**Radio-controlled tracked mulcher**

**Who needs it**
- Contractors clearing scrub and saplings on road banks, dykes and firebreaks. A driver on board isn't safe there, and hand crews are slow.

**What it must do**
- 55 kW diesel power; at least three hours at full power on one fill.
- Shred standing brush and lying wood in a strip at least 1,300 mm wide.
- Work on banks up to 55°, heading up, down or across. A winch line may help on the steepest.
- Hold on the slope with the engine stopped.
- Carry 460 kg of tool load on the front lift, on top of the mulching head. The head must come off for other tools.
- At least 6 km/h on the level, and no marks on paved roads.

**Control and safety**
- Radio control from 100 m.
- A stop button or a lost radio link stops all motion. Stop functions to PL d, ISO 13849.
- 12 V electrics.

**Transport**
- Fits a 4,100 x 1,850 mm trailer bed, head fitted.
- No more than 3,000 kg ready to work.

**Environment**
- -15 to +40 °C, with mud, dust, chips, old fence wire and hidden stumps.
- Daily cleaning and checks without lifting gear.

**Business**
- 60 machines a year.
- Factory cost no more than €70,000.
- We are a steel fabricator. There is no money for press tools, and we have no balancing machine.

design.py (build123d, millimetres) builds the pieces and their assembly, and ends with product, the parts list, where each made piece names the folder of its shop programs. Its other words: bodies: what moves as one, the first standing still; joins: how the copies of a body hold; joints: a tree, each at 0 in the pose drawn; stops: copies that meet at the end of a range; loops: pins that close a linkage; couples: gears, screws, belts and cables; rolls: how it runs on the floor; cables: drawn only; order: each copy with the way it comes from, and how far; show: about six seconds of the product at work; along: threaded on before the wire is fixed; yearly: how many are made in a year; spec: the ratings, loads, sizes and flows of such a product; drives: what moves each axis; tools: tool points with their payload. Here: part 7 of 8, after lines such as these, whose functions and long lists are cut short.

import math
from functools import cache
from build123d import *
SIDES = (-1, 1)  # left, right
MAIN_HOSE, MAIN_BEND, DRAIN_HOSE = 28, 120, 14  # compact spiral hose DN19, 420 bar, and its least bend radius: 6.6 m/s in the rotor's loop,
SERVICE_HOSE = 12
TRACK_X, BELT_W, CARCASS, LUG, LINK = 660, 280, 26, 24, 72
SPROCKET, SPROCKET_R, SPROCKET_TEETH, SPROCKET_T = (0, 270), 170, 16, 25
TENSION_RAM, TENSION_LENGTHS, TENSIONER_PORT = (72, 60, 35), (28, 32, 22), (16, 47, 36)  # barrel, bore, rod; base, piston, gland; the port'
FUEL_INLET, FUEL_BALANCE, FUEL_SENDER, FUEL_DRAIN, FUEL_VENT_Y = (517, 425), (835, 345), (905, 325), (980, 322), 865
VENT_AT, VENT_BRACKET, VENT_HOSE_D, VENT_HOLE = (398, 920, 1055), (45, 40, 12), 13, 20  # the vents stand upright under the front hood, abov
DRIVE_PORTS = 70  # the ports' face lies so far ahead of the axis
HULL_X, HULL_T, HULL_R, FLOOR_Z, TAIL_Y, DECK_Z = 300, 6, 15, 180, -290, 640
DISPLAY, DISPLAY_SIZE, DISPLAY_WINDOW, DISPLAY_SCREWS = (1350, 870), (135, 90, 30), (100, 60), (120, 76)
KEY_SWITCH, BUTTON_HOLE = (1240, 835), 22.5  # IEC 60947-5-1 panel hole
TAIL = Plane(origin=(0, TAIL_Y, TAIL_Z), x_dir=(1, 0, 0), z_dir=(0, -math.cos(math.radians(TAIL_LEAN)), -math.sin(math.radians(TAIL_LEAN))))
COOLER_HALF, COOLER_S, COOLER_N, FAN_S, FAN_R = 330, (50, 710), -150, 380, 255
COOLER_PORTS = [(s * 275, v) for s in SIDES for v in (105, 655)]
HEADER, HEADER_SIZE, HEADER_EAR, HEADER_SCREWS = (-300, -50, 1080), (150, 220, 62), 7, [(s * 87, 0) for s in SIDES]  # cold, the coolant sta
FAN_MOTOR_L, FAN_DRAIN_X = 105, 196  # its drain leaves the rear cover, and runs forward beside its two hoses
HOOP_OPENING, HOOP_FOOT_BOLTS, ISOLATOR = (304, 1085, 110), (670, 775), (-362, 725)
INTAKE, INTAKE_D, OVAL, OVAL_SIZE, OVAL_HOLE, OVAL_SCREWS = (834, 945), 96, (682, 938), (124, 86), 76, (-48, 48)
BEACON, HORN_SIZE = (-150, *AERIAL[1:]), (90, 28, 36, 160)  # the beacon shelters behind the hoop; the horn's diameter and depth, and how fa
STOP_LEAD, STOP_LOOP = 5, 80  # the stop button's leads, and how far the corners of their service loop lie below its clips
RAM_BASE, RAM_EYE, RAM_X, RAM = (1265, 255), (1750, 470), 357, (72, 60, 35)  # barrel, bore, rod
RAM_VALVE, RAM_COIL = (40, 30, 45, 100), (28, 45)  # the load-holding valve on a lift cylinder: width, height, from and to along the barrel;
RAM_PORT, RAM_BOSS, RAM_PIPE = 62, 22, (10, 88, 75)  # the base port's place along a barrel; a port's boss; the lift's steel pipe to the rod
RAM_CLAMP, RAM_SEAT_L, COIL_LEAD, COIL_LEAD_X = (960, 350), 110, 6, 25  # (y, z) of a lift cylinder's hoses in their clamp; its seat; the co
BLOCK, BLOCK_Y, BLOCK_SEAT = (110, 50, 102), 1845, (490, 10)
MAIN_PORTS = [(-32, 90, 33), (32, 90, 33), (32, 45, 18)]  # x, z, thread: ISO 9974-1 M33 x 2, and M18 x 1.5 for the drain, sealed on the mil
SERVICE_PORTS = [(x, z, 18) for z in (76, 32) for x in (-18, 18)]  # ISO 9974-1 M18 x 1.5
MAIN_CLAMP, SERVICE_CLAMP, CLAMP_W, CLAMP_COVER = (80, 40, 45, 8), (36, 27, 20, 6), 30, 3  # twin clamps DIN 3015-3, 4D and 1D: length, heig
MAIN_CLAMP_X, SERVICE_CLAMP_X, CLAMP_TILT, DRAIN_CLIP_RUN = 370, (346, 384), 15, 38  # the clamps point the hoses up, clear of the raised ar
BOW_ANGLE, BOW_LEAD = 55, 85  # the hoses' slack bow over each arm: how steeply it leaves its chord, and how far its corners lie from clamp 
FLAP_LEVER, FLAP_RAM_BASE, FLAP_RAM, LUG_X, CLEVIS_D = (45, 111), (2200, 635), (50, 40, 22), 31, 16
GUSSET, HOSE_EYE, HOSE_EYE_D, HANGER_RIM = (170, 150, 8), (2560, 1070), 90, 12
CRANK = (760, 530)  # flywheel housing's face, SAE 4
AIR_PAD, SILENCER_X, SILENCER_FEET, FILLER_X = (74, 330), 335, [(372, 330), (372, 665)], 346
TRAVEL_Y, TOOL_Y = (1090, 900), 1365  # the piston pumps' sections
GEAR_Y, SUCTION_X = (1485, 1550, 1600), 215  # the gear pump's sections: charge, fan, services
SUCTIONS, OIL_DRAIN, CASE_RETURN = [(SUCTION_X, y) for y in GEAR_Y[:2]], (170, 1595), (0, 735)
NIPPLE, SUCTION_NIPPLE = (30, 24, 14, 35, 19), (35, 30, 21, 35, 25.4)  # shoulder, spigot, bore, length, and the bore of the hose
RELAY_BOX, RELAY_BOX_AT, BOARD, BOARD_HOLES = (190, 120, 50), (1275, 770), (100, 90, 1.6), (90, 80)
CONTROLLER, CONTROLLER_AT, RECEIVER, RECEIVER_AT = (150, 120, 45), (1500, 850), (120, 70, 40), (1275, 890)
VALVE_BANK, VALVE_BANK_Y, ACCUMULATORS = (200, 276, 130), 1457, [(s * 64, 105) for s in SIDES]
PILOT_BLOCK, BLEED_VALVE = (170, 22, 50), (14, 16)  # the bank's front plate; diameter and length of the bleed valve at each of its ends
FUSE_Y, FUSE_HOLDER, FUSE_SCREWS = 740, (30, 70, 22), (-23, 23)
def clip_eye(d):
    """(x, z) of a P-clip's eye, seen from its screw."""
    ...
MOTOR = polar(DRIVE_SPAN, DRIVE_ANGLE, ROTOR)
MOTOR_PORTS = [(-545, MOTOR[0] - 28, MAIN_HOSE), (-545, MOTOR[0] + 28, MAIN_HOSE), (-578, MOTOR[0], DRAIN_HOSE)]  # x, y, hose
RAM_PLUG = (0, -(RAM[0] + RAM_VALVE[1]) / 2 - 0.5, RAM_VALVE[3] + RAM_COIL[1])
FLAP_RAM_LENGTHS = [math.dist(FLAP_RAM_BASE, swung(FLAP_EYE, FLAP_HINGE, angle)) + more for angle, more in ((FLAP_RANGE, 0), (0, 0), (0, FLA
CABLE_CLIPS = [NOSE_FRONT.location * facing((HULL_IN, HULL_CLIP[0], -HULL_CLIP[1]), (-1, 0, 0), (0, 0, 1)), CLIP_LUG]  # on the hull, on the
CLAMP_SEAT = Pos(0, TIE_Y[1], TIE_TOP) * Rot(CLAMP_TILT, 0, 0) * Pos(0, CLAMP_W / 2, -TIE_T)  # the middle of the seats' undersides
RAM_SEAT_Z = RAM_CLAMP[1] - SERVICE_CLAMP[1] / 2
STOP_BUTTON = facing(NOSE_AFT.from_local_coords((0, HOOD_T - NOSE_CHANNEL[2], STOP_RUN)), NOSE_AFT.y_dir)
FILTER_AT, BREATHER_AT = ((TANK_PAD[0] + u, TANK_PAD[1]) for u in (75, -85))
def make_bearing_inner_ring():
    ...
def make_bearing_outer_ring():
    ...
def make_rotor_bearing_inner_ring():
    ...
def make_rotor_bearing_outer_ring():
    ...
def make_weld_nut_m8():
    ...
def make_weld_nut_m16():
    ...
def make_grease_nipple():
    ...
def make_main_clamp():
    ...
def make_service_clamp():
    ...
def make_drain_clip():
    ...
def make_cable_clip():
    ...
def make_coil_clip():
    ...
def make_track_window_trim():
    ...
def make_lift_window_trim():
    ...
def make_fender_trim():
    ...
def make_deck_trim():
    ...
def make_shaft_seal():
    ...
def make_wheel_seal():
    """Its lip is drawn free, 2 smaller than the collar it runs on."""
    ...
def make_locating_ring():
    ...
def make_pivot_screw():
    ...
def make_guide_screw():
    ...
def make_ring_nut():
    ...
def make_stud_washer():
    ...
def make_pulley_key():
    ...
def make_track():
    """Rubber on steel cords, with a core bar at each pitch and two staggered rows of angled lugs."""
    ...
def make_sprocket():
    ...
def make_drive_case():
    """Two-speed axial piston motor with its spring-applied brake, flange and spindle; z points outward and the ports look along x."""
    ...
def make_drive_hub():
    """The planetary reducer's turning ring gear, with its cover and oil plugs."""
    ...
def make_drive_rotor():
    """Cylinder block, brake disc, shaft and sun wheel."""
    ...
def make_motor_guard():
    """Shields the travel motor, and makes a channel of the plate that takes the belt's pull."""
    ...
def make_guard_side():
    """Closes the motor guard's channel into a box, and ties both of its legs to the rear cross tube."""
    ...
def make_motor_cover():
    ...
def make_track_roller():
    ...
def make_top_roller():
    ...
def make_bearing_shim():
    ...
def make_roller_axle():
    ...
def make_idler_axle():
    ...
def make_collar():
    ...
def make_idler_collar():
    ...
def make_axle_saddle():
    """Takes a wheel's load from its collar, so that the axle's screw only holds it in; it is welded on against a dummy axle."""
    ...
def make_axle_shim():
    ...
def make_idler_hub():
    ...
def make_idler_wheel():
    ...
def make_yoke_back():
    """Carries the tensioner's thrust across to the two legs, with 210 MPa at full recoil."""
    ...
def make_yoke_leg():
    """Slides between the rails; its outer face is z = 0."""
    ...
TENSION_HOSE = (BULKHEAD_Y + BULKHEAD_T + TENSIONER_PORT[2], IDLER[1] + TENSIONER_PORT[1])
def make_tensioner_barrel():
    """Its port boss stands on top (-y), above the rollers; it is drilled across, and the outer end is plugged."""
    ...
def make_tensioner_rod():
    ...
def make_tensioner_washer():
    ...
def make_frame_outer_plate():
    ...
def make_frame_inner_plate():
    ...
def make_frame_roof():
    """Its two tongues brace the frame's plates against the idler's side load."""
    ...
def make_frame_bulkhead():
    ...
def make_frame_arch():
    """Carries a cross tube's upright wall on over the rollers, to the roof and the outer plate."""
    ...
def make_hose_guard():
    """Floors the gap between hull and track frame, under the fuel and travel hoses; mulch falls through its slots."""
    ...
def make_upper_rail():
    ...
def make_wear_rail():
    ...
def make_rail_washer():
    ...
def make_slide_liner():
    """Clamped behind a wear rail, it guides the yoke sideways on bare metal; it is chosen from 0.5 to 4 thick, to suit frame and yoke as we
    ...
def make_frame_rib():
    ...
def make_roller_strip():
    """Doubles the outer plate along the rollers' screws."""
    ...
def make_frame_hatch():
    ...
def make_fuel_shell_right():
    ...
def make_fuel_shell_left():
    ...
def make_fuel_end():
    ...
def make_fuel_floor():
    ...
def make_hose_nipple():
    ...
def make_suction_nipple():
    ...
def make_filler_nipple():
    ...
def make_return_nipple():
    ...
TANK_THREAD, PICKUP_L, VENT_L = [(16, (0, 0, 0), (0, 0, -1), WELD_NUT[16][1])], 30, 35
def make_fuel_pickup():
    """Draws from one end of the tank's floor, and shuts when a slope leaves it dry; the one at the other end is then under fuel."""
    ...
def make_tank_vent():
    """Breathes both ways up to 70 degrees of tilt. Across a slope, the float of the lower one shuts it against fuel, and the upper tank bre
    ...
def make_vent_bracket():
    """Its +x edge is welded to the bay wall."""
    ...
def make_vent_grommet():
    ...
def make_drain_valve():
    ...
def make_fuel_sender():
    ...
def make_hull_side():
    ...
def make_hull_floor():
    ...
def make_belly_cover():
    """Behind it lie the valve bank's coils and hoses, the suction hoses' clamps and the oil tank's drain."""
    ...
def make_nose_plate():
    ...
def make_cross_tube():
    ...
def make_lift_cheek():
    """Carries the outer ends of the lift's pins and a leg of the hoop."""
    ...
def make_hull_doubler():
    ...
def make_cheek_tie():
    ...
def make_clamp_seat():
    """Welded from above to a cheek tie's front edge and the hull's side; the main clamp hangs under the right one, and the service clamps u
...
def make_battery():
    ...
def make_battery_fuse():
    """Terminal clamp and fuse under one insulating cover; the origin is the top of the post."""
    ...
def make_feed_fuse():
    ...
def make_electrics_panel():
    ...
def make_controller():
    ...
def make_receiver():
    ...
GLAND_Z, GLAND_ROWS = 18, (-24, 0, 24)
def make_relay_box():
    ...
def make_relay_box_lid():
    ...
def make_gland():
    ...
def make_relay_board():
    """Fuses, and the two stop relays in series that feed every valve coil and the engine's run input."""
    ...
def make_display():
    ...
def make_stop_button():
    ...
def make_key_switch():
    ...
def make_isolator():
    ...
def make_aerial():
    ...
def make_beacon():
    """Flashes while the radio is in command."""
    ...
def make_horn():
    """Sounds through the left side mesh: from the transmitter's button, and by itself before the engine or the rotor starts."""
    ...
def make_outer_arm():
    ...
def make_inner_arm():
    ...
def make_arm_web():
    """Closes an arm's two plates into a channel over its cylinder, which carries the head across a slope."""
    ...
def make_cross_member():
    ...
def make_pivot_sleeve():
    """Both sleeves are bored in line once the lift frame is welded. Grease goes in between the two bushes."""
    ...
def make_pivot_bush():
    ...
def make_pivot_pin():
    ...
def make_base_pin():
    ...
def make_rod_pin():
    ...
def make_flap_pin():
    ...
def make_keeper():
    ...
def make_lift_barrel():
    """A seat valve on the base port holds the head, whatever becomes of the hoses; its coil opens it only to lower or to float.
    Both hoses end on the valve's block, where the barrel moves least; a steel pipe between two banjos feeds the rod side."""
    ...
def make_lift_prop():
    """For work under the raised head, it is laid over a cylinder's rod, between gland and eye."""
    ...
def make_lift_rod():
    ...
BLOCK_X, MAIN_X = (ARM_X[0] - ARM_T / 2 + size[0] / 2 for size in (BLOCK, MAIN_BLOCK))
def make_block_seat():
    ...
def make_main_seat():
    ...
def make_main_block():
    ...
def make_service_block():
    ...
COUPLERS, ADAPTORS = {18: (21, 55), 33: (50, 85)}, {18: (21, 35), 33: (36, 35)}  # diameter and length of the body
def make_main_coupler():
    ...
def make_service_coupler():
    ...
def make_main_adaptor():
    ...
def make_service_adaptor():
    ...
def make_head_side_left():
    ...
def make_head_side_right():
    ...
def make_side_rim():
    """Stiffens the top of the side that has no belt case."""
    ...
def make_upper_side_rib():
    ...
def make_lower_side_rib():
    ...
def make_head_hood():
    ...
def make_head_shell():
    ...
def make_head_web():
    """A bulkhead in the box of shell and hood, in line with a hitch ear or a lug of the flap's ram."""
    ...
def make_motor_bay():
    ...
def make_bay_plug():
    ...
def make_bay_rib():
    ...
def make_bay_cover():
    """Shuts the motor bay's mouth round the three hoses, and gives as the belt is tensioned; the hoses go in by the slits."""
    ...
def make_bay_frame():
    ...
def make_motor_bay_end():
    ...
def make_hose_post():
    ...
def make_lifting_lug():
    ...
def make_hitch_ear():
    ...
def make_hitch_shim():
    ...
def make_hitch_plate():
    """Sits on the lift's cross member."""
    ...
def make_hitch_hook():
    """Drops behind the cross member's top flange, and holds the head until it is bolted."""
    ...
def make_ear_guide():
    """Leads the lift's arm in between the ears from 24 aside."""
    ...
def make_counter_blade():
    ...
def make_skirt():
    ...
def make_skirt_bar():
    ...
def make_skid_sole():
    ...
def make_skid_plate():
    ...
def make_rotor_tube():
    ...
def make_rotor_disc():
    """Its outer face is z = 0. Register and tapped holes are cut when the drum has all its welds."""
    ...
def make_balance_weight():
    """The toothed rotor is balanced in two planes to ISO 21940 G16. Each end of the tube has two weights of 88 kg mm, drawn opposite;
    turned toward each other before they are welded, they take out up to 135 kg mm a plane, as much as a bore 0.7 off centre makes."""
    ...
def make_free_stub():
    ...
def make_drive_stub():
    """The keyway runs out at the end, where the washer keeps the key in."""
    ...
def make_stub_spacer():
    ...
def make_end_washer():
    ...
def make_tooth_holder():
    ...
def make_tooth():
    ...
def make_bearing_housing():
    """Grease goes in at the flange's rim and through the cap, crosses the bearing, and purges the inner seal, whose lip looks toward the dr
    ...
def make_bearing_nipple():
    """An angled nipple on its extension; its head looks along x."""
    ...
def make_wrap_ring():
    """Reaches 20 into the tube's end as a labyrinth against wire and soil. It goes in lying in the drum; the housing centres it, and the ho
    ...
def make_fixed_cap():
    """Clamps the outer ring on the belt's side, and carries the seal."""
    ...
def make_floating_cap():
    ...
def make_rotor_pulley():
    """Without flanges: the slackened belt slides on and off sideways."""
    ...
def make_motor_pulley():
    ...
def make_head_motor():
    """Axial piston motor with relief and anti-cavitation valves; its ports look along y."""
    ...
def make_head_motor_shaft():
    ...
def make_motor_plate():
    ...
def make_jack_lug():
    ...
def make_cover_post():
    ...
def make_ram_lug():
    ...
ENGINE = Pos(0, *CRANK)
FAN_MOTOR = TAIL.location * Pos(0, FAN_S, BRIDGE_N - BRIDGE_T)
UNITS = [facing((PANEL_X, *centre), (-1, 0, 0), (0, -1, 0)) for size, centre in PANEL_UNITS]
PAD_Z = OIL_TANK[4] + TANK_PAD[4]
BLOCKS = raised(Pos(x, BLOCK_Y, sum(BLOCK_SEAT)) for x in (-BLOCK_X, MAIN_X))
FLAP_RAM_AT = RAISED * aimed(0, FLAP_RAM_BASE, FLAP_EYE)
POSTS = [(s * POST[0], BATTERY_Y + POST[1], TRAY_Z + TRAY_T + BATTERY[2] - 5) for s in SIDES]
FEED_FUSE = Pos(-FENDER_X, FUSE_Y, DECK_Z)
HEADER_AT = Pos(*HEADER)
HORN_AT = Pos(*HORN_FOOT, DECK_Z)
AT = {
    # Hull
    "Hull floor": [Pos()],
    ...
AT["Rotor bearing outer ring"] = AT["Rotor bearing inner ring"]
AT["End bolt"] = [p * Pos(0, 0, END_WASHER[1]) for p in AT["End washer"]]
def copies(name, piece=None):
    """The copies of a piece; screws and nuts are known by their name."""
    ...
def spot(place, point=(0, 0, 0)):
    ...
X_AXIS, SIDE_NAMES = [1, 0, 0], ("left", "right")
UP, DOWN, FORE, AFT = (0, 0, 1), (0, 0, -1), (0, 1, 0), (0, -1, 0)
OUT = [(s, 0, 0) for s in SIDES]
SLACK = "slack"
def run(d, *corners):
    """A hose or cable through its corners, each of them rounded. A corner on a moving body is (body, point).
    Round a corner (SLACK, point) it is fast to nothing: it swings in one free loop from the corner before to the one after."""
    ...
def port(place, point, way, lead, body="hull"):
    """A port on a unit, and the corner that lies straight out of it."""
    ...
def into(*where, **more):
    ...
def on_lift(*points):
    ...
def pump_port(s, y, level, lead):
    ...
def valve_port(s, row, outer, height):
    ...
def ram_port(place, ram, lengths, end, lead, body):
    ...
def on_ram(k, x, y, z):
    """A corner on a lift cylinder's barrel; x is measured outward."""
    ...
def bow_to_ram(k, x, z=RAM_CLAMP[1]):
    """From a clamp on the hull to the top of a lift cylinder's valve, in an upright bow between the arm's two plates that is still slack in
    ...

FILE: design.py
def block_port(which, number, way, lead):
    x, z, d = (SERVICE_PORTS, MAIN_PORTS)[which][number]
    return port(BLOCKS[which], (x, way * (BLOCK[1] / 2 + (COUPLERS if way > 0 else ADAPTORS)[d][1]), z), (0, way, 0), lead, body="lift")


def clamp_line(size, x, along):
    """A point in line with a hose's bore in its clamp, so far ahead of the clamp's middle."""
    return spot(CLAMP_SEAT, (x, along, -size[1] / 2))


def bow_to_block(d, size, x, which, number, clamp_at=0):
    """From a clamp on the hull to a block on the lift, in an upright bow that flattens as the lift sinks and is still slack in float."""
    end = block_port(which, number, -1, BOW_LEAD)[::-1]
    a, b = Vector(clamp_line(size, x, clamp_at + CLAMP_W / 2 + BOW_LEAD * d / MAIN_HOSE)), Vector(end[0][1])
    crest = (a + b) / 2 + Vector(X_AXIS).cross(b - a) * math.tan(math.radians(BOW_ANGLE)) / 2
    return [clamp_line(size, x, clamp_at), tuple(a), (SLACK, crest), *end]


def cooler_port(number, lead):
    return port(TAIL.location, (*COOLER_PORTS[number], COOLER_N - 35), DOWN, lead)


def nipple(name, number, lead):
    return port(AT[name][number - 1], (0, 0, NIPPLE[3]), UP, lead)


def socket(number, lead):
    """A plug on the relay board, and the way out through its gland: 1 to 3 look forward, 4 to 6 aft."""
    s, v = SIDES[(number - 1) // 3], GLAND_ROWS[(number - 1) % 3]
    return port(UNITS[0], (s * BOARD[0] / 2, v, GLAND_Z), (s, 0, 0), lead)


def controller_pin(u, depth, lead):
    return port(UNITS[1], (u, -CONTROLLER[1] / 2 - 22, depth), AFT, lead)


def to_motor(s, x, main=False):
    """From the hull's window over the rear cross tube to a travel motor; the two main hoses lie above the three thin ones."""
    over, z = (380, SPROCKET[1] + 20) if main else (345, SPROCKET[1] - 26)
    return [(s * x, 560, over), (s * x, 280, over), (s * x, 180, z), (s * x, DRIVE_PORTS, z)]


def to_sensor(s):
    return [(s * 385, 760, 520), (s * 385, 650, 410), (s * 385, 150, 360), (s * 434, 70, 385), (s * 434, 0, 385), (s * 434, 0, SPROCKET[1] + 76)]


FUEL_TEE = (335, 795, 340)
HOSES = []
for k, (s, side) in enumerate(zip(SIDES, SIDE_NAMES)):
    up, down = (way * SERVICE_CLAMP[2] / 2 for way in SIDES)
    for level, x, y, z in ((1, 430, 735, 560), (-1, 480, 735, 490)):  # travel, 350 bar
        HOSES.append(run(MAIN_HOSE, *pump_port(s, TRAVEL_Y[k], level, (124, 90)[k]), *([(s * 200, 890, CRANK[1] + level * 40)] if s < 0 else []), (s * x, y, z), *to_motor(s, x, True)))
    HOSES += [
        run(14, *pump_port(s, TRAVEL_Y[1 - k], -1, 50), (s * 200, 860, 436), (s * 440, 735, 428), *to_motor(s, 440)),  # case drain
        run(10, *valve_port(s, "cartridges", 1, 372), (s * 190, 1340, 372), (s * 190, 860, 400), (s * 472, 735, 395), *to_motor(s, 472)),  # brake release
        run(10, *port(AT["Valve bank"][0], (s * 30, -VALVE_BANK[1] / 2, 110), AFT, 50), (s * 30, 1220, 340), (s * 30, 1050, 345), (s * 150, 900, 368), (s * 150, 775, 368), (s * 502, 745, 366), *to_motor(s, 502)),  # second speed
        run(10, *valve_port(s, "cartridges", 0, 388), (s * 215, 1360, 388), (s * 215, 870, 368), (s * 470, 870, 368), (s * 470, 1200, 345), (s * 470, TENSION_HOSE[0], 345), (s * 470, *TENSION_HOSE),
            (s * (TRACK_X - TENSIONER_PORT[0]), *TENSION_HOSE)),  # track tension
        run(12, *valve_port(s, "lift", 1, 404), (s * 238, 1400, 404), (s * 238, 866, 386), (s * (RAM_X + up), 866, 386), *bow_to_ram(k, up)),  # lift up
        run(12, *valve_port(s, "lift", 0, 420), (s * 256, 1420, 420), (s * 256, 1100, 385), (s * 256, 845, 403), (s * (RAM_X + down), 845, 403), *bow_to_ram(k, down)),  # lift down
        run(14, *port(AT["Fuel pickup"][2 * k], (0, 0, PICKUP_L), UP, 101), (s * 400, FUEL_TEE[1], FUEL_TEE[2]), (235 + 25 * k, *FUEL_TEE[1:]), (235 + 25 * k, 760 - 20 * k, 615 + 45 * k),
            (235 + 25 * k, 640, 615 + 45 * k), (195, 552, 615 + 45 * k)),  # fuel feed, from the rear pick-up
        run(14, *port(AT["Fuel pickup"][2 * k + 1], (0, 0, PICKUP_L), UP, 56), (s * 445, 940, 304), (s * FUEL_TEE[0], 885, 304), (s * FUEL_TEE[0], 815, 304), (s * FUEL_TEE[0], *FUEL_TEE[1:])),  # the front one joins it at a tee
        run(VENT_HOSE_D, *nipple("Return nipple", k + 2, 60), (s * FENDER_X, FUEL_VENT_Y, 575), (s * FENDER_X, FUEL_VENT_Y, 720), (s * VENT_AT[0], VENT_AT[1], 850),
            (s * VENT_AT[0], VENT_AT[1], VENT_AT[2] - VENT_L)),  # vent: it rises all the way
    ]
MAIN_BORES = [MAIN_CLAMP_X + s * MAIN_CLAMP[2] / 2 for s in SIDES]
DRAIN_BORE = HULL_X + clip_eye(DRAIN_HOSE)[1]

for number, to_clamp in enumerate((  # rotor, 350 bar: through the window one over the other, through the clamp side by side, to 45 degree elbows at the block; and on through the hanger's eye to the motor
    [*pump_port(1, TOOL_Y, 1, 290), (-65, 935, 604), (MAIN_BORES[0], 935, 604), clamp_line(MAIN_CLAMP, MAIN_BORES[0], -32)],
    [*pump_port(1, TOOL_Y, -1, 205), (68, 955, 572), clamp_line(MAIN_CLAMP, MAIN_BORES[1], -152)],
)):
    x, shift, motor = MAIN_X + MAIN_PORTS[number][0], 32 * number - 16, MOTOR_PORTS[number][:2]
    HOSES += [
        run(MAIN_HOSE, *to_clamp, *bow_to_block(MAIN_HOSE, MAIN_CLAMP, MAIN_BORES[number], 1, number)),
        run(MAIN_HOSE, *block_port(1, number, 1, 110), *on_lift((x - 40, 2130, 860), (200 + shift, HOSE_EYE[0] + shift, HOSE_EYE[1] - 12), (-200 - shift, HOSE_EYE[0] + shift, HOSE_EYE[1] - 12),
                                                                  (*motor, 1020), (*motor, MOTOR[1] + 60))),
    ]
for number in range(4):  # the head's services; the flap takes the upper two
    x, z = SIDES[number // 2] * SERVICE_CLAMP[2] / 2 - SERVICE_CLAMP_X[1 - number % 2], 608 - 34 * (number // 2)
    outside = clamp_line(SERVICE_CLAMP, x, -140 + 40 * (number % 2) + 20 * (number // 2))
    HOSES.append(run(SERVICE_HOSE, *valve_port(-1, ("flap", "spare")[number // 2], number % 2, (450, 434)[number % 2] - 50 * (number // 2)), (-200 - 14 * number, 1457 + 46 * (number // 2), (450, 434)[number % 2] - 50 * (number // 2)), (-200 - 14 * number, 1200, z),
                     (-200 - 14 * number, outside[1], z), outside, *bow_to_block(SERVICE_HOSE, SERVICE_CLAMP, x, 0, number)))
HOSES += [
    *(run(SERVICE_HOSE, *block_port(0, end, 1, 90), *on_lift((-370 + 36 * end, 2130, 740 - 30 * end), (-120, 2250 + 200 * end, 790 - 40 * end)), *ram_port(FLAP_RAM_AT, FLAP_RAM, FLAP_RAM_LENGTHS, end, 95, "flap barrel")) for end in (0, 1)),
    run(DRAIN_HOSE, (58, 1255, 480), (240, 1255, 480), (240, 1045, 520), clamp_line(MAIN_CLAMP, DRAIN_BORE, -75), *bow_to_block(DRAIN_HOSE, MAIN_CLAMP, DRAIN_BORE, 1, 2, DRAIN_CLIP_RUN)),  # rotor motor's drain
    run(DRAIN_HOSE, *block_port(1, 2, 1, 25), *on_lift((MAIN_X, 1990, 545), (MAIN_X, 2045, 560), (339, 2110, 875), (215, HOSE_EYE[0] - 10, HOSE_EYE[1] + 18), (-200, HOSE_EYE[0], HOSE_EYE[1] + 18),
                                                       (*MOTOR_PORTS[2][:2], 1060), (*MOTOR_PORTS[2][:2], MOTOR[1] + 60))),
    *(run(12, *valve_port(1, "fan", n, 381), (164 + 16 * n, 1265 + 16 * n, 350), (164 + 16 * n, 1200, 322), (164 + 16 * n, 30, 322), (164 + 16 * n, -15, 700), *into(FAN_MOTOR, (42, 0, -80 + 40 * n), OUT[1], 110 + 16 * n)) for n in (0, 1)),  # fan
    run(12, *port(FAN_MOTOR, (0, 0, -FAN_MOTOR_L), DOWN, 60), *((FAN_DRAIN_X, *p) for p in ((-56, 889), (-15, 700), (30, 322), (880, 322), (995, 355))),
        (105, 995, 355), (105, 995, 470), (58, 995, 470)),  # the fan motor's drain, to the piston pumps' cases
    *(run(35, *nipple("Suction nipple", n, 143), (76, y, CRANK[1] - 40)) for n, (x, y) in enumerate(SUCTIONS, 1)),  # suction: 40 l/min for the charge section, 35 for the other two
    run(18, *pump_port(1, GEAR_Y[0], 1, 74), (138, 1400, 530), (138, 1150, CRANK[1]), (58, 1150, CRANK[1])),  # charge pressure, 30 bar, to the piston pumps
    run(12, *pump_port(-1, GEAR_Y[0], -1, 50), (-126, 1584, 445), *into(AT["Valve bank"][0], (-60, (VALVE_BANK[1] - PILOT_BLOCK[1]) / 2, VALVE_BANK[2]), UP, 75)),  # and to the valve bank's pilot block: without it the brakes close
    *(run(14, *pump_port(-1, y, 1, 80), (-156, to, TRAY_Z + 105), (-60, to, TRAY_Z + 105)) for y, to in zip(GEAR_Y[1:], (1530, 1556))),  # fan and services, to the valve bank
    run(26, (0, 995, CRANK[1] + 80), (0, 995, CASE_RETURN[1]), *nipple("Hose nipple", 1, 0)[:1]),  # the piston pumps' cases are open to each other, and drain straight to the tank: under 1 bar when cold
    run(24, *port(AT["Valve bank"][0], (60, 69, 105), OUT[1], 95), (155, 1490, 447), (155, 1230, 447), (220, 1085, 500), (220, 1075, 715), (262, 800, 715), (262, 100, 690),
        *cooler_port(2, 130)[::-1]),  # the valve bank's return, 35 l/min, to the oil cooler
    run(24, *cooler_port(3, 100), (275, 900, 1060), (255, 1000, 985), (284, 1120, PAD_Z + 32), (284, FILTER_AT[1], PAD_Z + 32), (FILTER_AT[0] + 62, FILTER_AT[1], PAD_Z + 32)),  # and back to the tank
    run(35, *port(ENGINE, (-70, -665, 345), AFT, 75), *cooler_port(1, 150)[::-1]),  # coolant
    run(35, *cooler_port(0, 125), *into(ENGINE, (95, -668, 200), AFT, 132)),
    run(18, *port(HEADER_AT, (HEADER_SIZE[0] / 2, 70, 14), OUT[1], 305), (80, 20, 728)),  # from the header tank into the lower coolant hose
    run(10, *port(HEADER_AT, (62, -HEADER_SIZE[1] / 2, 28), AFT, 60), *into(TAIL.location, (-215, 703, COOLER_N), DOWN, 25)),  # the cooler's bleed rises to the tank, and ends under the coolant
    run(48, (TURBO[0] - 15, 739, INTAKE[1]), (TURBO[0] - 15, 680, INTAKE[1]), *into(ENGINE, (TURBO[0], TURBO[1] + 70, TURBO[2]), FORE, 60)),  # intake air
    run(42, *port(ENGINE, (TURBO[0], TURBO[1] + 32, TURBO[2] + 58), UP, 165), *into(ENGINE, (-175, TURBO[1] + 32, 365), UP, 168)),  # charge air
    run(45, spot(AT["Fuel filler"][0], FILLER_END), (-FILLER_X, *FUEL_INLET), *nipple("Filler nipple", 1, 0)[:1]),  # fuel filler, bore 38
    run(13, (200, 550, 700), (280, 570, 640), (266, 772, 590), (366, 772, 590), (366, *FUEL_INLET), *nipple("Return nipple", 1, 0)[:1]),  # fuel return, bore 8, kept away from the silencer
    run(33, *nipple("Suction nipple", 3, 0)[:1], *nipple("Suction nipple", 4, 0)[:1]),  # balance between the fuel tanks, bore 25, wire-braided
]


def to_stop_button(x, s):
    """Down through the hull's clip, in a hanging loop along the nose hood's pivot, up through the hood's clip, and along its inside to one side of the stop button.
    The hull's clip stands midway in the swing of the hood's, so the loop is as slack with the hood open as shut."""
    reach, height = clip_eye(2 * STOP_LEAD)
    hull, hood = (clip * Pos(reach + way * s * STOP_LEAD / 2, 0, height) for way, clip in zip(SIDES, CABLE_CLIPS))
    loop = [spot(hull, (0, 32 - 4 * s, 0)), spot(hull), *((SLACK, spot(clip, (0, -STOP_LOOP, 0))) for clip in (hull, hood))]
    inside = [spot(hood), spot(hood, (0, 30, 0)), (x + 20, 1590, 945), (s * 45, 1365, 1035)]
    return [*loop, *(("nose hood", p) for p in inside), *(("nose hood", spot(Pos(s * u, 0, 0) * STOP_BUTTON, (0, 0, -35))) for u in (45, 9.5))]


def to_ram_valve(k):
    """Out through the hull's window, and from its clip in a bow beside the lift's hoses; it is tied to the outer one's fitting, and passes the valve to the coil's plug."""
    s, (_, y, z) = SIDES[k], RAM_PLUG
    slack = bow_to_ram(k, COIL_LEAD_X, RAM_SEAT_Z + clip_eye(COIL_LEAD)[1])
    plug = [on_ram(k, COIL_LEAD_X, y, RAM_PORT), on_ram(k, COIL_LEAD_X, y, z - 30), on_ram(k, RAM_COIL[0] / 2, y, z - 15)]
    return [(s * 267, 1100, 414), (s * 267, 940, 414), (s * 267, 872, 425), (s * (RAM_X + COIL_LEAD_X), 872, 425), *slack, *plug]


ISOLATOR_STUDS = [(ISOLATOR[0] + 9.5, y, ISOLATOR[1]) for y in (1056, 1072)]
LEADS = [
    # the two battery leads hang in a loop, so that the drawer comes out with them on
    run(12, *port(AT["Battery fuse"][0], (0, 65, -6), FORE, 50), (-115, 30, 215), (-200, 130, 215), (-200, 20, 410), (-262, 100, 690), (-262, 1056, ISOLATOR[1]), ISOLATOR_STUDS[0]),  # battery to isolator
    run(12, ISOLATOR_STUDS[1], (-240, 1072, ISOLATOR[1]), (-240, 700, 700), (-168, 645, 635), (-168, 590, 635)),  # isolator to starter
    run(12, POSTS[1], (115, POSTS[1][1], 412), (115, -15, 412), (115, 0, 215), (115, 110, 215), (115, 110, 410), (115, 170, 410)),  # earth strap
    run(8, (-195, 240, 700), (-195, 330, 700), (-180, 410, 635), (-180, 470, 635)),  # alternator to starter
    run(8, *socket(4, 115), (-215, 1040, 745), (-215, 930, 750), (-300, 870, 745), *into(FEED_FUSE, (0, FUSE_HOLDER[1] / 2, 12), FORE, 45)),  # the board's supply and earth
    run(8, *port(FEED_FUSE, (0, -FUSE_HOLDER[1] / 2, 12), AFT, 35), (-290, 650, 745), (-168, 530, 745), (-168, 530, 660)),  # and on to the starter
    run(6, *socket(5, 145), (-180, 930, 775), (-200, 800, 790), (-190, 600, 790), (-200, 400, 740), (-165, 400, 740)),  # engine controller: supply, earth, run
    run(STOP_LEAD, *socket(6, 100), (-215, 1125, 945), (-215, 1480, 945), *to_stop_button(-215, -1)),  # stop button, first channel
    run(STOP_LEAD, *controller_pin(-44, 32, 30), (-180, 1640, 738), *to_stop_button(-180, 1)),  # stop button, second channel
    run(5, *port(UNITS[2], (40, RECEIVER[1] / 2 + 22, 24), FORE, 50), (-100, 1060, 1040), *into(AT["Aerial"][0], (0, 0, -16), DOWN, 80)),  # aerial, coaxial
    run(8, *socket(1, 103), (-166, 1428, 684), *controller_pin(6, 14, 84)[::-1]),  # controller: logic and safe rails, earth, enable
    run(7, *socket(2, 100), (-245, 1425, 770), (-245, KEY_SWITCH[0], 770), (-262, KEY_SWITCH[0], KEY_SWITCH[1] - 9.5)),  # key switch
    run(5, *socket(3, 90), (-172, 1415, RECEIVER_AT[1]), (-172, RECEIVER_AT[0] + RECEIVER[0] / 2 + 22, RECEIVER_AT[1])),  # receiver: supply, earth, stop contact
    run(4, *controller_pin(58, 16, 22), (-158, 1412, 746), (-158, 1400, RECEIVER_AT[1] + 6), (-168, RECEIVER_AT[0] + RECEIVER[0] / 2 + 22, RECEIVER_AT[1] + 6)),  # receiver: CAN
    run(5, *controller_pin(-58, 32, 45), (-280, 1500, 723), (-280, DISPLAY[0], 723), (-280, DISPLAY[0], DISPLAY[1] - DISPLAY_SIZE[1] / 2)),  # display: supply, earth, CAN
    run(5, *controller_pin(-58, 16, 22), (-164, 1615, 746), (-164, 1615, 895), (-164, 1580, 925), (-150, 1540, 950), (-120, 1345, 975), (BREATHER_AT[0], 1320, 975), (BREATHER_AT[0], BREATHER_AT[1] + 38, 975)),  # oil level and temperature
    run(5, *controller_pin(46, 32, 72), (-228, 1380, 696), (-222, 1000, 696), (-250, 720, 770), (-270, 480, 790), *into(HORN_AT, (-HORN_SIZE[2] - 2, 20, HORN_SIZE[3]), OUT[1], 60)),  # horn
    run(5, *controller_pin(58, 32, 64), (-212, 1380, 704), (-205, 1100, 704), (-232, 1085, 860), (-200, 1000, 1000), *into(AT["Beacon"][0], (0, 0, -16), DOWN, 60)),  # beacon
]
for n, ends_at in enumerate((
    [(-275, 1200, 645), (-275, 700, 660), (-215, 450, 775), (-215, 340, 775), (-165, 340, 775)],  # engine controller: CAN
    [(-180, 1400, 640), (-150, TRAVEL_Y[1], 650), (-85, TRAVEL_Y[1], 628)],  # right travel pump
    [(-165, 1400, 632), (-135, TRAVEL_Y[0], 628), (-85, TRAVEL_Y[0], 628)],  # left travel pump
    [(-150, 1400, 624), (-125, TOOL_Y, 628), (-85, TOOL_Y, 628)],  # tool pump
    [(-270, 1400, 570), (-262, 900, 530), *to_sensor(-1)],  # left speed sensor
    [(100, 1470, 650), (250, 1400, 645), (262, 1100, 640), (262, 920, 640), (262, 890, 530), *to_sensor(1)],  # right speed sensor
    [(-230, 1549, TRAY_Z + 60), (-100, 1549, TRAY_Z + 60)],  # valve bank
    [(-278, 1400, 545), (-272, 860, 460), (-400, 860, 440), *into(AT["Fuel sender"][0], (0, 0, PICKUP_L), UP, 70)],  # fuel level
    [(-272, 1560, 540), (-272, 1340, 460), *to_ram_valve(0)],  # left lift cylinder's valve
    [(60, 1570, 645), (130, 1640, 630), (275, 1640, 590), (272, 1340, 460), *to_ram_valve(1)],  # right lift cylinder's valve
)):
    y = DECK_SLOT[1] + 10 * (n - 4)
    LEADS.append(run(6, *controller_pin(CONTROLLER_AT[0] - y, 24, 55), (DECK_SLOT[0], y, 700), (DECK_SLOT[0], y, 640 - 8 * (n % 5)), *ends_at))


if __name__ == "__main__":
    assembly = Compound(children=[
        *copies("Hull floor", make_hull_floor()),  # Hull floor
        *copies("Hull side", make_hull_side()),  # Hull side
        *copies("Nose plate", make_nose_plate()),  # Nose plate
        *copies("Hull doubler", make_hull_doubler()),  # Hull doubler
        *copies("Cross tube", make_cross_tube()),  # Cross tube
        *copies("Lift cheek", make_lift_cheek()),  # Lift cheek
        *copies("Cheek tie", make_cheek_tie()),  # Cheek tie
        *copies("Clamp seat", make_clamp_seat()),  # Clamp seat
        *copies("Ram hose seat", make_ram_hose_seat()),  # Ram hose seat
        *copies("Main clamp", make_main_clamp()),  # Main clamp
        *copies("Service clamp", make_service_clamp()),  # Service clamp
        *copies("Main clamp bolt"),  # Main clamp bolt
        *copies("Service clamp bolt"),  # Service clamp bolt
        *copies("Drain clip", make_drain_clip()),  # Drain clip
        *copies("Cable clip", make_cable_clip()),  # Cable clip
        *copies("Coil clip", make_coil_clip()),  # Coil clip
        *copies("Clip screw, thread lock"),  # Clip screw, thread lock
        *copies("Tow eye", make_tow_eye()),  # Tow eye
        *copies("Engine bearer", make_engine_bearer()),  # Engine bearer
        *copies("Tank ledge", make_tank_ledge()),  # Tank ledge
        *copies("Mount pad", make_mount_pad()),  # Mount pad
        *copies("Hose guard", make_hose_guard()),  # Hose guard
        *copies("Console left", make_console_left()),  # Console left
        *copies("Console right", make_console_right()),  # Console right
        *copies("Fender", make_fender()),  # Fender
        *copies("Tail floor", make_tail_floor()),  # Tail floor
        *copies("Bay wall", make_bay_wall()),  # Bay wall
        *copies("Tail wall", make_tail_wall()),  # Tail wall
        *copies("Weld nut M8", make_weld_nut_m8()),  # Weld nut M8
        *copies("Belly cover", make_belly_cover()),  # Belly cover
        *copies("Belly bolt"),  # Belly bolt
        *copies("Track window trim", make_track_window_trim()),  # Track window trim
        *copies("Lift window trim", make_lift_window_trim()),  # Lift window trim
        *copies("Fender trim", make_fender_trim()),  # Fender trim
        *copies("Frame inner plate", make_frame_inner_plate()),  # Frame inner plate
        *copies("Frame outer plate", make_frame_outer_plate()),  # Frame outer plate
        *copies("Frame roof", make_frame_roof()),  # Frame roof
        *copies("Frame bulkhead", make_frame_bulkhead()),  # Frame bulkhead
        *copies("Frame arch", make_frame_arch()),  # Frame arch
        *copies("Axle saddle", make_axle_saddle()),  # Axle saddle
        *copies("Upper rail", make_upper_rail()),  # Upper rail
        *copies("Wear rail", make_wear_rail()),  # Wear rail
        *copies("Slide liner", make_slide_liner()),  # Slide liner
        *copies("Rail washer", make_rail_washer()),  # Rail washer
        *copies("Rail bolt"),  # Rail bolt
        *copies("Frame rib", make_frame_rib()),  # Frame rib
        *copies("Roller strip", make_roller_strip()),  # Roller strip
        *copies("Frame hatch", make_frame_hatch()),  # Frame hatch
        *copies("Hatch screw"),  # Hatch screw
        *copies("Tensioner barrel", make_tensioner_barrel()),  # Tensioner barrel
        *copies("Tensioner rod", make_tensioner_rod()),  # Tensioner rod
        *copies("Tensioner washer", make_tensioner_washer()),  # Tensioner washer
        *copies("Tensioner bolt"),  # Tensioner bolt
        *copies("Yoke back", make_yoke_back()),  # Yoke back
        *copies("Yoke leg", make_yoke_leg()),  # Yoke leg
        *copies("Idler wheel", make_idler_wheel()),  # Idler wheel
        *copies("Idler hub", make_idler_hub()),  # Idler hub
        *copies("Idler axle", make_idler_axle()),  # Idler axle
        *copies("Idler screw"),  # Idler screw
        *copies("Track roller", make_track_roller()),  # Track roller
        *copies("Top roller", make_top_roller()),  # Top roller
        *copies("Roller axle", make_roller_axle()),  # Roller axle
        *copies("Bearing inner ring", make_bearing_inner_ring()),  # Bearing inner ring
        *copies("Bearing outer ring", make_bearing_outer_ring()),  # Bearing outer ring
        *copies("Bearing shim", make_bearing_shim()),  # Bearing shim
        *copies("Collar", make_collar()),  # Collar
        *copies("Idler collar", make_idler_collar()),  # Idler collar
        *copies("Wheel seal", make_wheel_seal()),  # Wheel seal
        *copies("Axle shim", make_axle_shim()),  # Axle shim
        *copies("Roller bolt"),  # Roller bolt
        *copies("Drive case", make_drive_case()),  # Drive case
        *copies("Drive rotor", make_drive_rotor()),  # Drive rotor
        *copies("Drive hub", make_drive_hub()),  # Drive hub
        *copies("Drive bolt"),  # Drive bolt
        *copies("Sprocket", make_sprocket()),  # Sprocket
        *copies("Sprocket bolt"),  # Sprocket bolt
        *copies("Motor cover", make_motor_cover()),  # Motor cover
        *copies("Motor guard", make_motor_guard()),  # Motor guard
        *copies("Guard side", make_guard_side()),  # Guard side
        *copies("Guard bolt"),  # Guard bolt
        *copies("Fuel floor", make_fuel_floor()),  # Fuel floor
        *copies("Fuel shell left", make_fuel_shell_left()),  # Fuel shell left
        *copies("Fuel shell right", make_fuel_shell_right()),  # Fuel shell right
        *copies("Fuel end", make_fuel_end()),  # Fuel end
        *copies("Filler nipple", make_filler_nipple()),  # Filler nipple
        *copies("Return nipple", make_return_nipple()),  # Return nipple
        *copies("Hose nipple", make_hose_nipple()),  # Hose nipple
        *copies("Weld nut M16", make_weld_nut_m16()),  # Weld nut M16
        *copies("Fuel pickup", make_fuel_pickup()),  # Fuel pickup
        *copies("Tank vent", make_tank_vent()),  # Tank vent
        *copies("Vent bracket", make_vent_bracket()),  # Vent bracket
        *copies("Vent grommet", make_vent_grommet()),  # Vent grommet
        *copies("Fuel sender", make_fuel_sender()),  # Fuel sender
        *copies("Drain valve", make_drain_valve()),  # Drain valve
        *copies("Fuel tank bolt"),  # Fuel tank bolt
        *copies("Track", make_track()),  # Track
        *copies("Engine mount", make_engine_mount()),  # Engine mount
        *copies("Mount bolt"),  # Mount bolt
        *copies("Engine", make_engine()),  # Engine
        *copies("Engine bolt"),  # Engine bolt
        *copies("Coupling", make_coupling()),  # Coupling
        *copies("Coupling bolt"),  # Coupling bolt
        *copies("Bell housing", make_bell_housing()),  # Bell housing
        *copies("Bell bolt"),  # Bell bolt
        *copies("Travel pump", make_travel_pump()),  # Travel pump
        *copies("Tool pump", make_tool_pump()),  # Tool pump
        *copies("Gear pump", make_gear_pump()),  # Gear pump
        *copies("Pump bolt"),  # Pump bolt
        *copies("Pump cradle", make_pump_cradle()),  # Pump cradle
        *copies("Cradle bolt"),  # Cradle bolt
        *copies("Air cleaner", make_air_cleaner()),  # Air cleaner
        *copies("Air cleaner bolt"),  # Air cleaner bolt
        *copies("Silencer", make_silencer()),  # Silencer
        *copies("Silencer bolt"),  # Silencer bolt
        *copies("Tail pipe flange", make_tail_pipe_flange()),  # Tail pipe flange
        *copies("Tail pipe", make_tail_pipe()),  # Tail pipe
        *copies("Fuel filler", make_fuel_filler()),  # Fuel filler
        *copies("Cooler", make_cooler()),  # Cooler
        *copies("Cooler bolt"),  # Cooler bolt
        *copies("Shroud plate", make_shroud_plate()),  # Shroud plate
        *copies("Shroud ring", make_shroud_ring()),  # Shroud ring
        *copies("Shroud bolt"),  # Shroud bolt
        *copies("Fan bridge", make_fan_bridge()),  # Fan bridge
        *copies("Bridge bolt"),  # Bridge bolt
        *copies("Fan motor", make_fan_motor()),  # Fan motor
        *copies("Fan shaft", make_fan_shaft()),  # Fan shaft
        *copies("Fan motor bolt"),  # Fan motor bolt
        *copies("Fan guard", make_fan_guard()),  # Fan guard
        *copies("Guard lug", make_guard_lug()),  # Guard lug
        *copies("Guard screw"),  # Guard screw
        *copies("Fan motor nut"),  # Fan motor nut
        *copies("Fan", make_fan()),  # Fan
        *copies("Fan nut"),  # Fan nut
        *copies("Fan washer", make_stud_washer()),  # Fan washer
        *copies("Header tank", make_header_tank()),  # Header tank
        *copies("Header shelf", make_header_shelf()),  # Header shelf
        *copies("Shelf bolt"),  # Shelf bolt
        *copies("Header screw"),  # Header screw
        *copies("Valve bank", make_valve_bank()),  # Valve bank
        *copies("Valve bolt"),  # Valve bolt
        *copies("Accumulator", make_accumulator()),  # Accumulator
        *copies("Tank deck", make_tank_deck()),  # Tank deck
        *copies("Suction nipple", make_suction_nipple()),  # Suction nipple
        *copies("Deck trim", make_deck_trim()),  # Deck trim
        *copies("Oil shell", make_oil_shell()),  # Oil shell
        *copies("Oil end", make_oil_end()),  # Oil end
        *copies("Oil back", make_oil_back()),  # Oil back
        *copies("Tank pad", make_tank_pad()),  # Tank pad
        *copies("Suction hood", make_suction_hood()),  # Suction hood
        *copies("Suction end", make_suction_end()),  # Suction end
        *copies("Suction baffle", make_suction_baffle()),  # Suction baffle
        *copies("Lift prop", make_lift_prop()),  # Lift prop
        *copies("Prop bolt"),  # Prop bolt
        *copies("Return filter", make_return_filter()),  # Return filter
        *copies("Breather", make_breather()),  # Breather
        *copies("Pad bolt"),  # Pad bolt
        *copies("Deck bolt"),  # Deck bolt
        *copies("Electrics panel", make_electrics_panel()),  # Electrics panel
        *copies("Panel bolt"),  # Panel bolt
        *copies("Relay box", make_relay_box()),  # Relay box
        *copies("Controller", make_controller()),  # Controller
        *copies("Receiver", make_receiver()),  # Receiver
        *copies("Unit screw"),  # Unit screw
        *copies("Relay board", make_relay_board()),  # Relay board
        *copies("Board screw"),  # Board screw
        *copies("Gland", make_gland()),  # Gland
        *copies("Relay box lid", make_relay_box_lid()),  # Relay box lid
        *copies("Lid screw"),  # Lid screw
        *copies("Display", make_display()),  # Display
        *copies("Display screw"),  # Display screw
        *copies("Stop button", make_stop_button()),  # Stop button
        *copies("Key switch", make_key_switch()),  # Key switch
        *copies("Isolator", make_isolator()),  # Isolator
        *copies("Aerial", make_aerial()),  # Aerial
        *copies("Beacon", make_beacon()),  # Beacon
        *copies("Horn", make_horn()),  # Horn
        *copies("Horn bolt"),  # Horn bolt
        *copies("Ring nut", make_ring_nut()),  # Ring nut
        *copies("Battery tray", make_battery_tray()),  # Battery tray
        *copies("Battery stop", make_battery_stop()),  # Battery stop
        *copies("Battery", make_battery()),  # Battery
        *copies("Battery fuse", make_battery_fuse()),  # Battery fuse
        *copies("Feed fuse", make_feed_fuse()),  # Feed fuse
        *copies("Fuse screw"),  # Fuse screw
        *copies("Battery strap", make_battery_strap()),  # Battery strap
        *copies("Strap bolt"),  # Strap bolt
        *copies("Tray bolt"),  # Tray bolt
        *copies("Guide screw", make_guide_screw()),  # Guide screw
        *copies("Bumper", make_bumper()),  # Bumper
        *copies("Bumper bolt"),  # Bumper bolt
        *copies("Bumper nut"),  # Bumper nut
        *copies("Stud nut"),  # Stud nut
        *copies("Stud washer", make_stud_washer()),  # Stud washer
        *copies("Bumper stud"),  # Bumper stud
        *copies("Hoop tube", make_hoop_tube()),  # Hoop tube
        *copies("Hoop sleeve", make_hoop_sleeve()),  # Hoop sleeve

        *copies("Foot sleeve", make_foot_sleeve()),  # Foot sleeve
        *copies("Hoop plate", make_hoop_plate()),  # Hoop plate
        *copies("Hoop bolt"),  # Hoop bolt
        *copies("Hoop nut"),  # Hoop nut
        *copies("Hoop shim", make_hoop_shim()),  # Hoop shim
        *copies("Hoop foot bolt"),  # Hoop foot bolt
        *copies("Hoop foot nut"),  # Hoop foot nut
        *copies("Side mesh", make_side_mesh()),  # Side mesh
        *copies("Side panel", make_side_panel()),  # Side panel
        *copies("Panel screw"),  # Panel screw
        *copies("Mesh nut"),  # Mesh nut
        *copies("Front hood", make_front_hood()),  # Front hood
        *copies("Engine hood", make_engine_hood()),  # Engine hood
        *copies("Cooler hood", make_cooler_hood()),  # Cooler hood
        *copies("Hood screw"),  # Hood screw
        *copies("Hinge base", make_hinge_base()),  # Hinge base
        *copies("Hinge leaf", make_hinge_leaf()),  # Hinge leaf
        *copies("Hinge screw"),  # Hinge screw
        *copies("Hinge nut"),  # Hinge nut
        *copies("Hood handle", make_hood_handle()),  # Hood handle
        *copies("Handle screw"),  # Handle screw
        *copies("Handle nut"),  # Handle nut
        *copies("Handle wing", make_handle_wing()),  # Handle wing
        *copies("Handle cam", make_handle_cam()),  # Handle cam
        *copies("Cam screw"),  # Cam screw
        *copies("Striker", make_striker()),  # Striker
        *copies("Striker screw"),  # Striker screw
        *copies("Strut lug", make_strut_lug()),  # Strut lug
        *copies("Pivot screw", make_pivot_screw()),  # Pivot screw
        *copies("Hood strut tube", make_hood_strut_tube()),  # Hood strut tube
        *copies("Hood strut rod", make_hood_strut_rod()),  # Hood strut rod
        *copies("Nose strut tube", make_nose_strut_tube()),  # Nose strut tube
        *copies("Nose strut rod", make_nose_strut_rod()),  # Nose strut rod
        *copies("Hood latch", make_hood_latch()),  # Hood latch
        *copies("Latch hook", make_latch_hook()),  # Latch hook
        *copies("Latch screw"),  # Latch screw
        *copies("Latch nut"),  # Latch nut
        *copies("Nose hood fore", make_nose_hood_fore()),  # Nose hood fore
        *copies("Nose hood aft", make_nose_hood_aft()),  # Nose hood aft
        *copies("Nose face", make_nose_face()),  # Nose face
        *copies("Nose lip", make_nose_lip()),  # Nose lip
        *copies("Screen", make_screen()),  # Screen
        *copies("Screen screw"),  # Screen screw
        *copies("Screen nut"),  # Screen nut
        *copies("Screen mesh", make_screen_mesh()),  # Screen mesh
        *copies("Cage side", make_cage_side()),  # Cage side
        *copies("Cage bar", make_cage_bar()),  # Cage bar
        *copies("Cage rib", make_cage_rib()),  # Cage rib
        *copies("Top rib middle", make_top_rib_middle()),  # Top rib middle
        *copies("Top rib outer", make_top_rib_outer()),  # Top rib outer
        *copies("Top rail", make_top_rail()),  # Top rail
        *copies("Cage tie", make_cage_tie()),  # Cage tie
        *copies("Cage knuckle", make_cage_knuckle()),  # Cage knuckle
        *copies("Cage lug", make_cage_lug()),  # Cage lug
        *copies("Stay post", make_stay_post()),  # Stay post
        *copies("Cage stud", make_cage_stud()),  # Cage stud
        *copies("Stay screw", make_guide_screw()),  # Stay screw
        *copies("Cage stay tube", make_cage_stay_tube()),  # Cage stay tube
        *copies("Cage stay rod", make_cage_stay_rod()),  # Cage stay rod
        *copies("Cross member", make_cross_member()),  # Cross member
        *copies("Inner arm", make_inner_arm()),  # Inner arm
        *copies("Outer arm", make_outer_arm()),  # Outer arm
        *copies("Arm web", make_arm_web()),  # Arm web
        *copies("Pivot sleeve", make_pivot_sleeve()),  # Pivot sleeve
        *copies("Grease nipple", make_grease_nipple()),  # Grease nipple
        *copies("Pivot bush", make_pivot_bush()),  # Pivot bush
        *copies("Block seat", make_block_seat()),  # Block seat
        *copies("Main seat", make_main_seat()),  # Main seat
        *copies("Service block", make_service_block()),  # Service block
        *copies("Main block", make_main_block()),  # Main block
        *copies("Block bolt"),  # Block bolt
        *copies("Main bolt"),  # Main bolt
        *copies("Service coupler", make_service_coupler()),  # Service coupler
        *copies("Service adaptor", make_service_adaptor()),  # Service adaptor
        *copies("Main coupler", make_main_coupler()),  # Main coupler
        *copies("Main adaptor", make_main_adaptor()),  # Main adaptor
        *copies("Lift barrel", make_lift_barrel()),  # Lift barrel
        *copies("Lift rod", make_lift_rod()),  # Lift rod
        *copies("Pivot pin", make_pivot_pin()),  # Pivot pin
        *copies("Base pin", make_base_pin()),  # Base pin
        *copies("Rod pin", make_rod_pin()),  # Rod pin
        *copies("Flap pin", make_flap_pin()),  # Flap pin
        *copies("Keeper", make_keeper()),  # Keeper
        *copies("Keeper bolt"),  # Keeper bolt
        *copies("Head hood", make_head_hood()),  # Head hood
        *copies("Head shell", make_head_shell()),  # Head shell
        *copies("Head web", make_head_web()),  # Head web
        *copies("Head side left", make_head_side_left()),  # Head side left
        *copies("Head side right", make_head_side_right()),  # Head side right
        *copies("Side rim", make_side_rim()),  # Side rim
        *copies("Upper side rib", make_upper_side_rib()),  # Upper side rib
        *copies("Lower side rib", make_lower_side_rib()),  # Lower side rib
        *copies("Side bolt"),  # Side bolt
        *copies("Motor bay", make_motor_bay()),  # Motor bay
        *copies("Motor bay end", make_motor_bay_end()),  # Motor bay end
        *copies("Bay rib", make_bay_rib()),  # Bay rib
        *copies("Bay plug", make_bay_plug()),  # Bay plug
        *copies("Bay cover", make_bay_cover()),  # Bay cover
        *copies("Bay frame", make_bay_frame()),  # Bay frame
        *copies("Bay screw"),  # Bay screw
        *copies("Hose post", make_hose_post()),  # Hose post
        *copies("Lifting lug", make_lifting_lug()),  # Lifting lug
        *copies("Hitch ear", make_hitch_ear()),  # Hitch ear
        *copies("Hitch shim", make_hitch_shim()),  # Hitch shim
        *copies("Hitch plate", make_hitch_plate()),  # Hitch plate
        *copies("Hitch hook", make_hitch_hook()),  # Hitch hook
        *copies("Ear guide", make_ear_guide()),  # Ear guide
        *copies("Hitch bolt"),  # Hitch bolt
        *copies("Hitch nut"),  # Hitch nut
        *copies("Ram lug", make_ram_lug()),  # Ram lug
        *copies("Jack lug", make_jack_lug()),  # Jack lug
        *copies("Jack screw"),  # Jack screw
        *copies("Jack nut"),  # Jack nut
        *copies("Cover post", make_cover_post()),  # Cover post
        *copies("Counter blade", make_counter_blade()),  # Counter blade
        *copies("Blade bolt"),  # Blade bolt
        *copies("Skirt", make_skirt()),  # Skirt
        *copies("Skirt bar", make_skirt_bar()),  # Skirt bar
        *copies("Skirt bolt"),  # Skirt bolt
        *copies("Skid plate", make_skid_plate()),  # Skid plate
        *copies("Skid sole", make_skid_sole()),  # Skid sole
        *copies("Skid bolt"),  # Skid bolt
        *copies("Rotor tube", make_rotor_tube()),  # Rotor tube
        *copies("Rotor disc", make_rotor_disc()),  # Rotor disc
        *copies("Drive stub", make_drive_stub()),  # Drive stub
        *copies("Free stub", make_free_stub()),  # Free stub
        *copies("Stub bolt"),  # Stub bolt
        *copies("Balance weight", make_balance_weight()),  # Balance weight
        *copies("Tooth holder", make_tooth_holder()),  # Tooth holder
        *copies("Tooth", make_tooth()),  # Tooth
        *copies("Tooth bolt"),  # Tooth bolt
        *copies("Bearing housing", make_bearing_housing()),  # Bearing housing
        *copies("Bearing nipple", make_bearing_nipple()),  # Bearing nipple
        *copies("Wrap ring", make_wrap_ring()),  # Wrap ring
        *copies("Shaft seal", make_shaft_seal()),  # Shaft seal
        *copies("Locating ring", make_locating_ring()),  # Locating ring
        *copies("Rotor bearing inner ring", make_rotor_bearing_inner_ring()),  # Rotor bearing inner ring
        *copies("Rotor bearing outer ring", make_rotor_bearing_outer_ring()),  # Rotor bearing outer ring
        *copies("Fixed cap", make_fixed_cap()),  # Fixed cap
        *copies("Floating cap", make_floating_cap()),  # Floating cap
        *copies("Housing bolt"),  # Housing bolt
        *copies("Stub spacer", make_stub_spacer()),  # Stub spacer
        *copies("Pulley key", make_pulley_key()),  # Pulley key
        *copies("Rotor pulley", make_rotor_pulley()),  # Rotor pulley
        *copies("End washer", make_end_washer()),  # End washer
        *copies("End bolt"),  # End bolt
        *copies("Motor plate", make_motor_plate()),  # Motor plate
        *copies("Motor plate washer", make_stud_washer()),  # Motor plate washer
        *copies("Motor plate bolt"),  # Motor plate bolt
        *copies("Head motor", make_head_motor()),  # Head motor
        *copies("Head motor shaft", make_head_motor_shaft()),  # Head motor shaft
        *copies("Motor bolt"),  # Motor bolt
        *copies("Motor pulley", make_motor_pulley()),  # Motor pulley
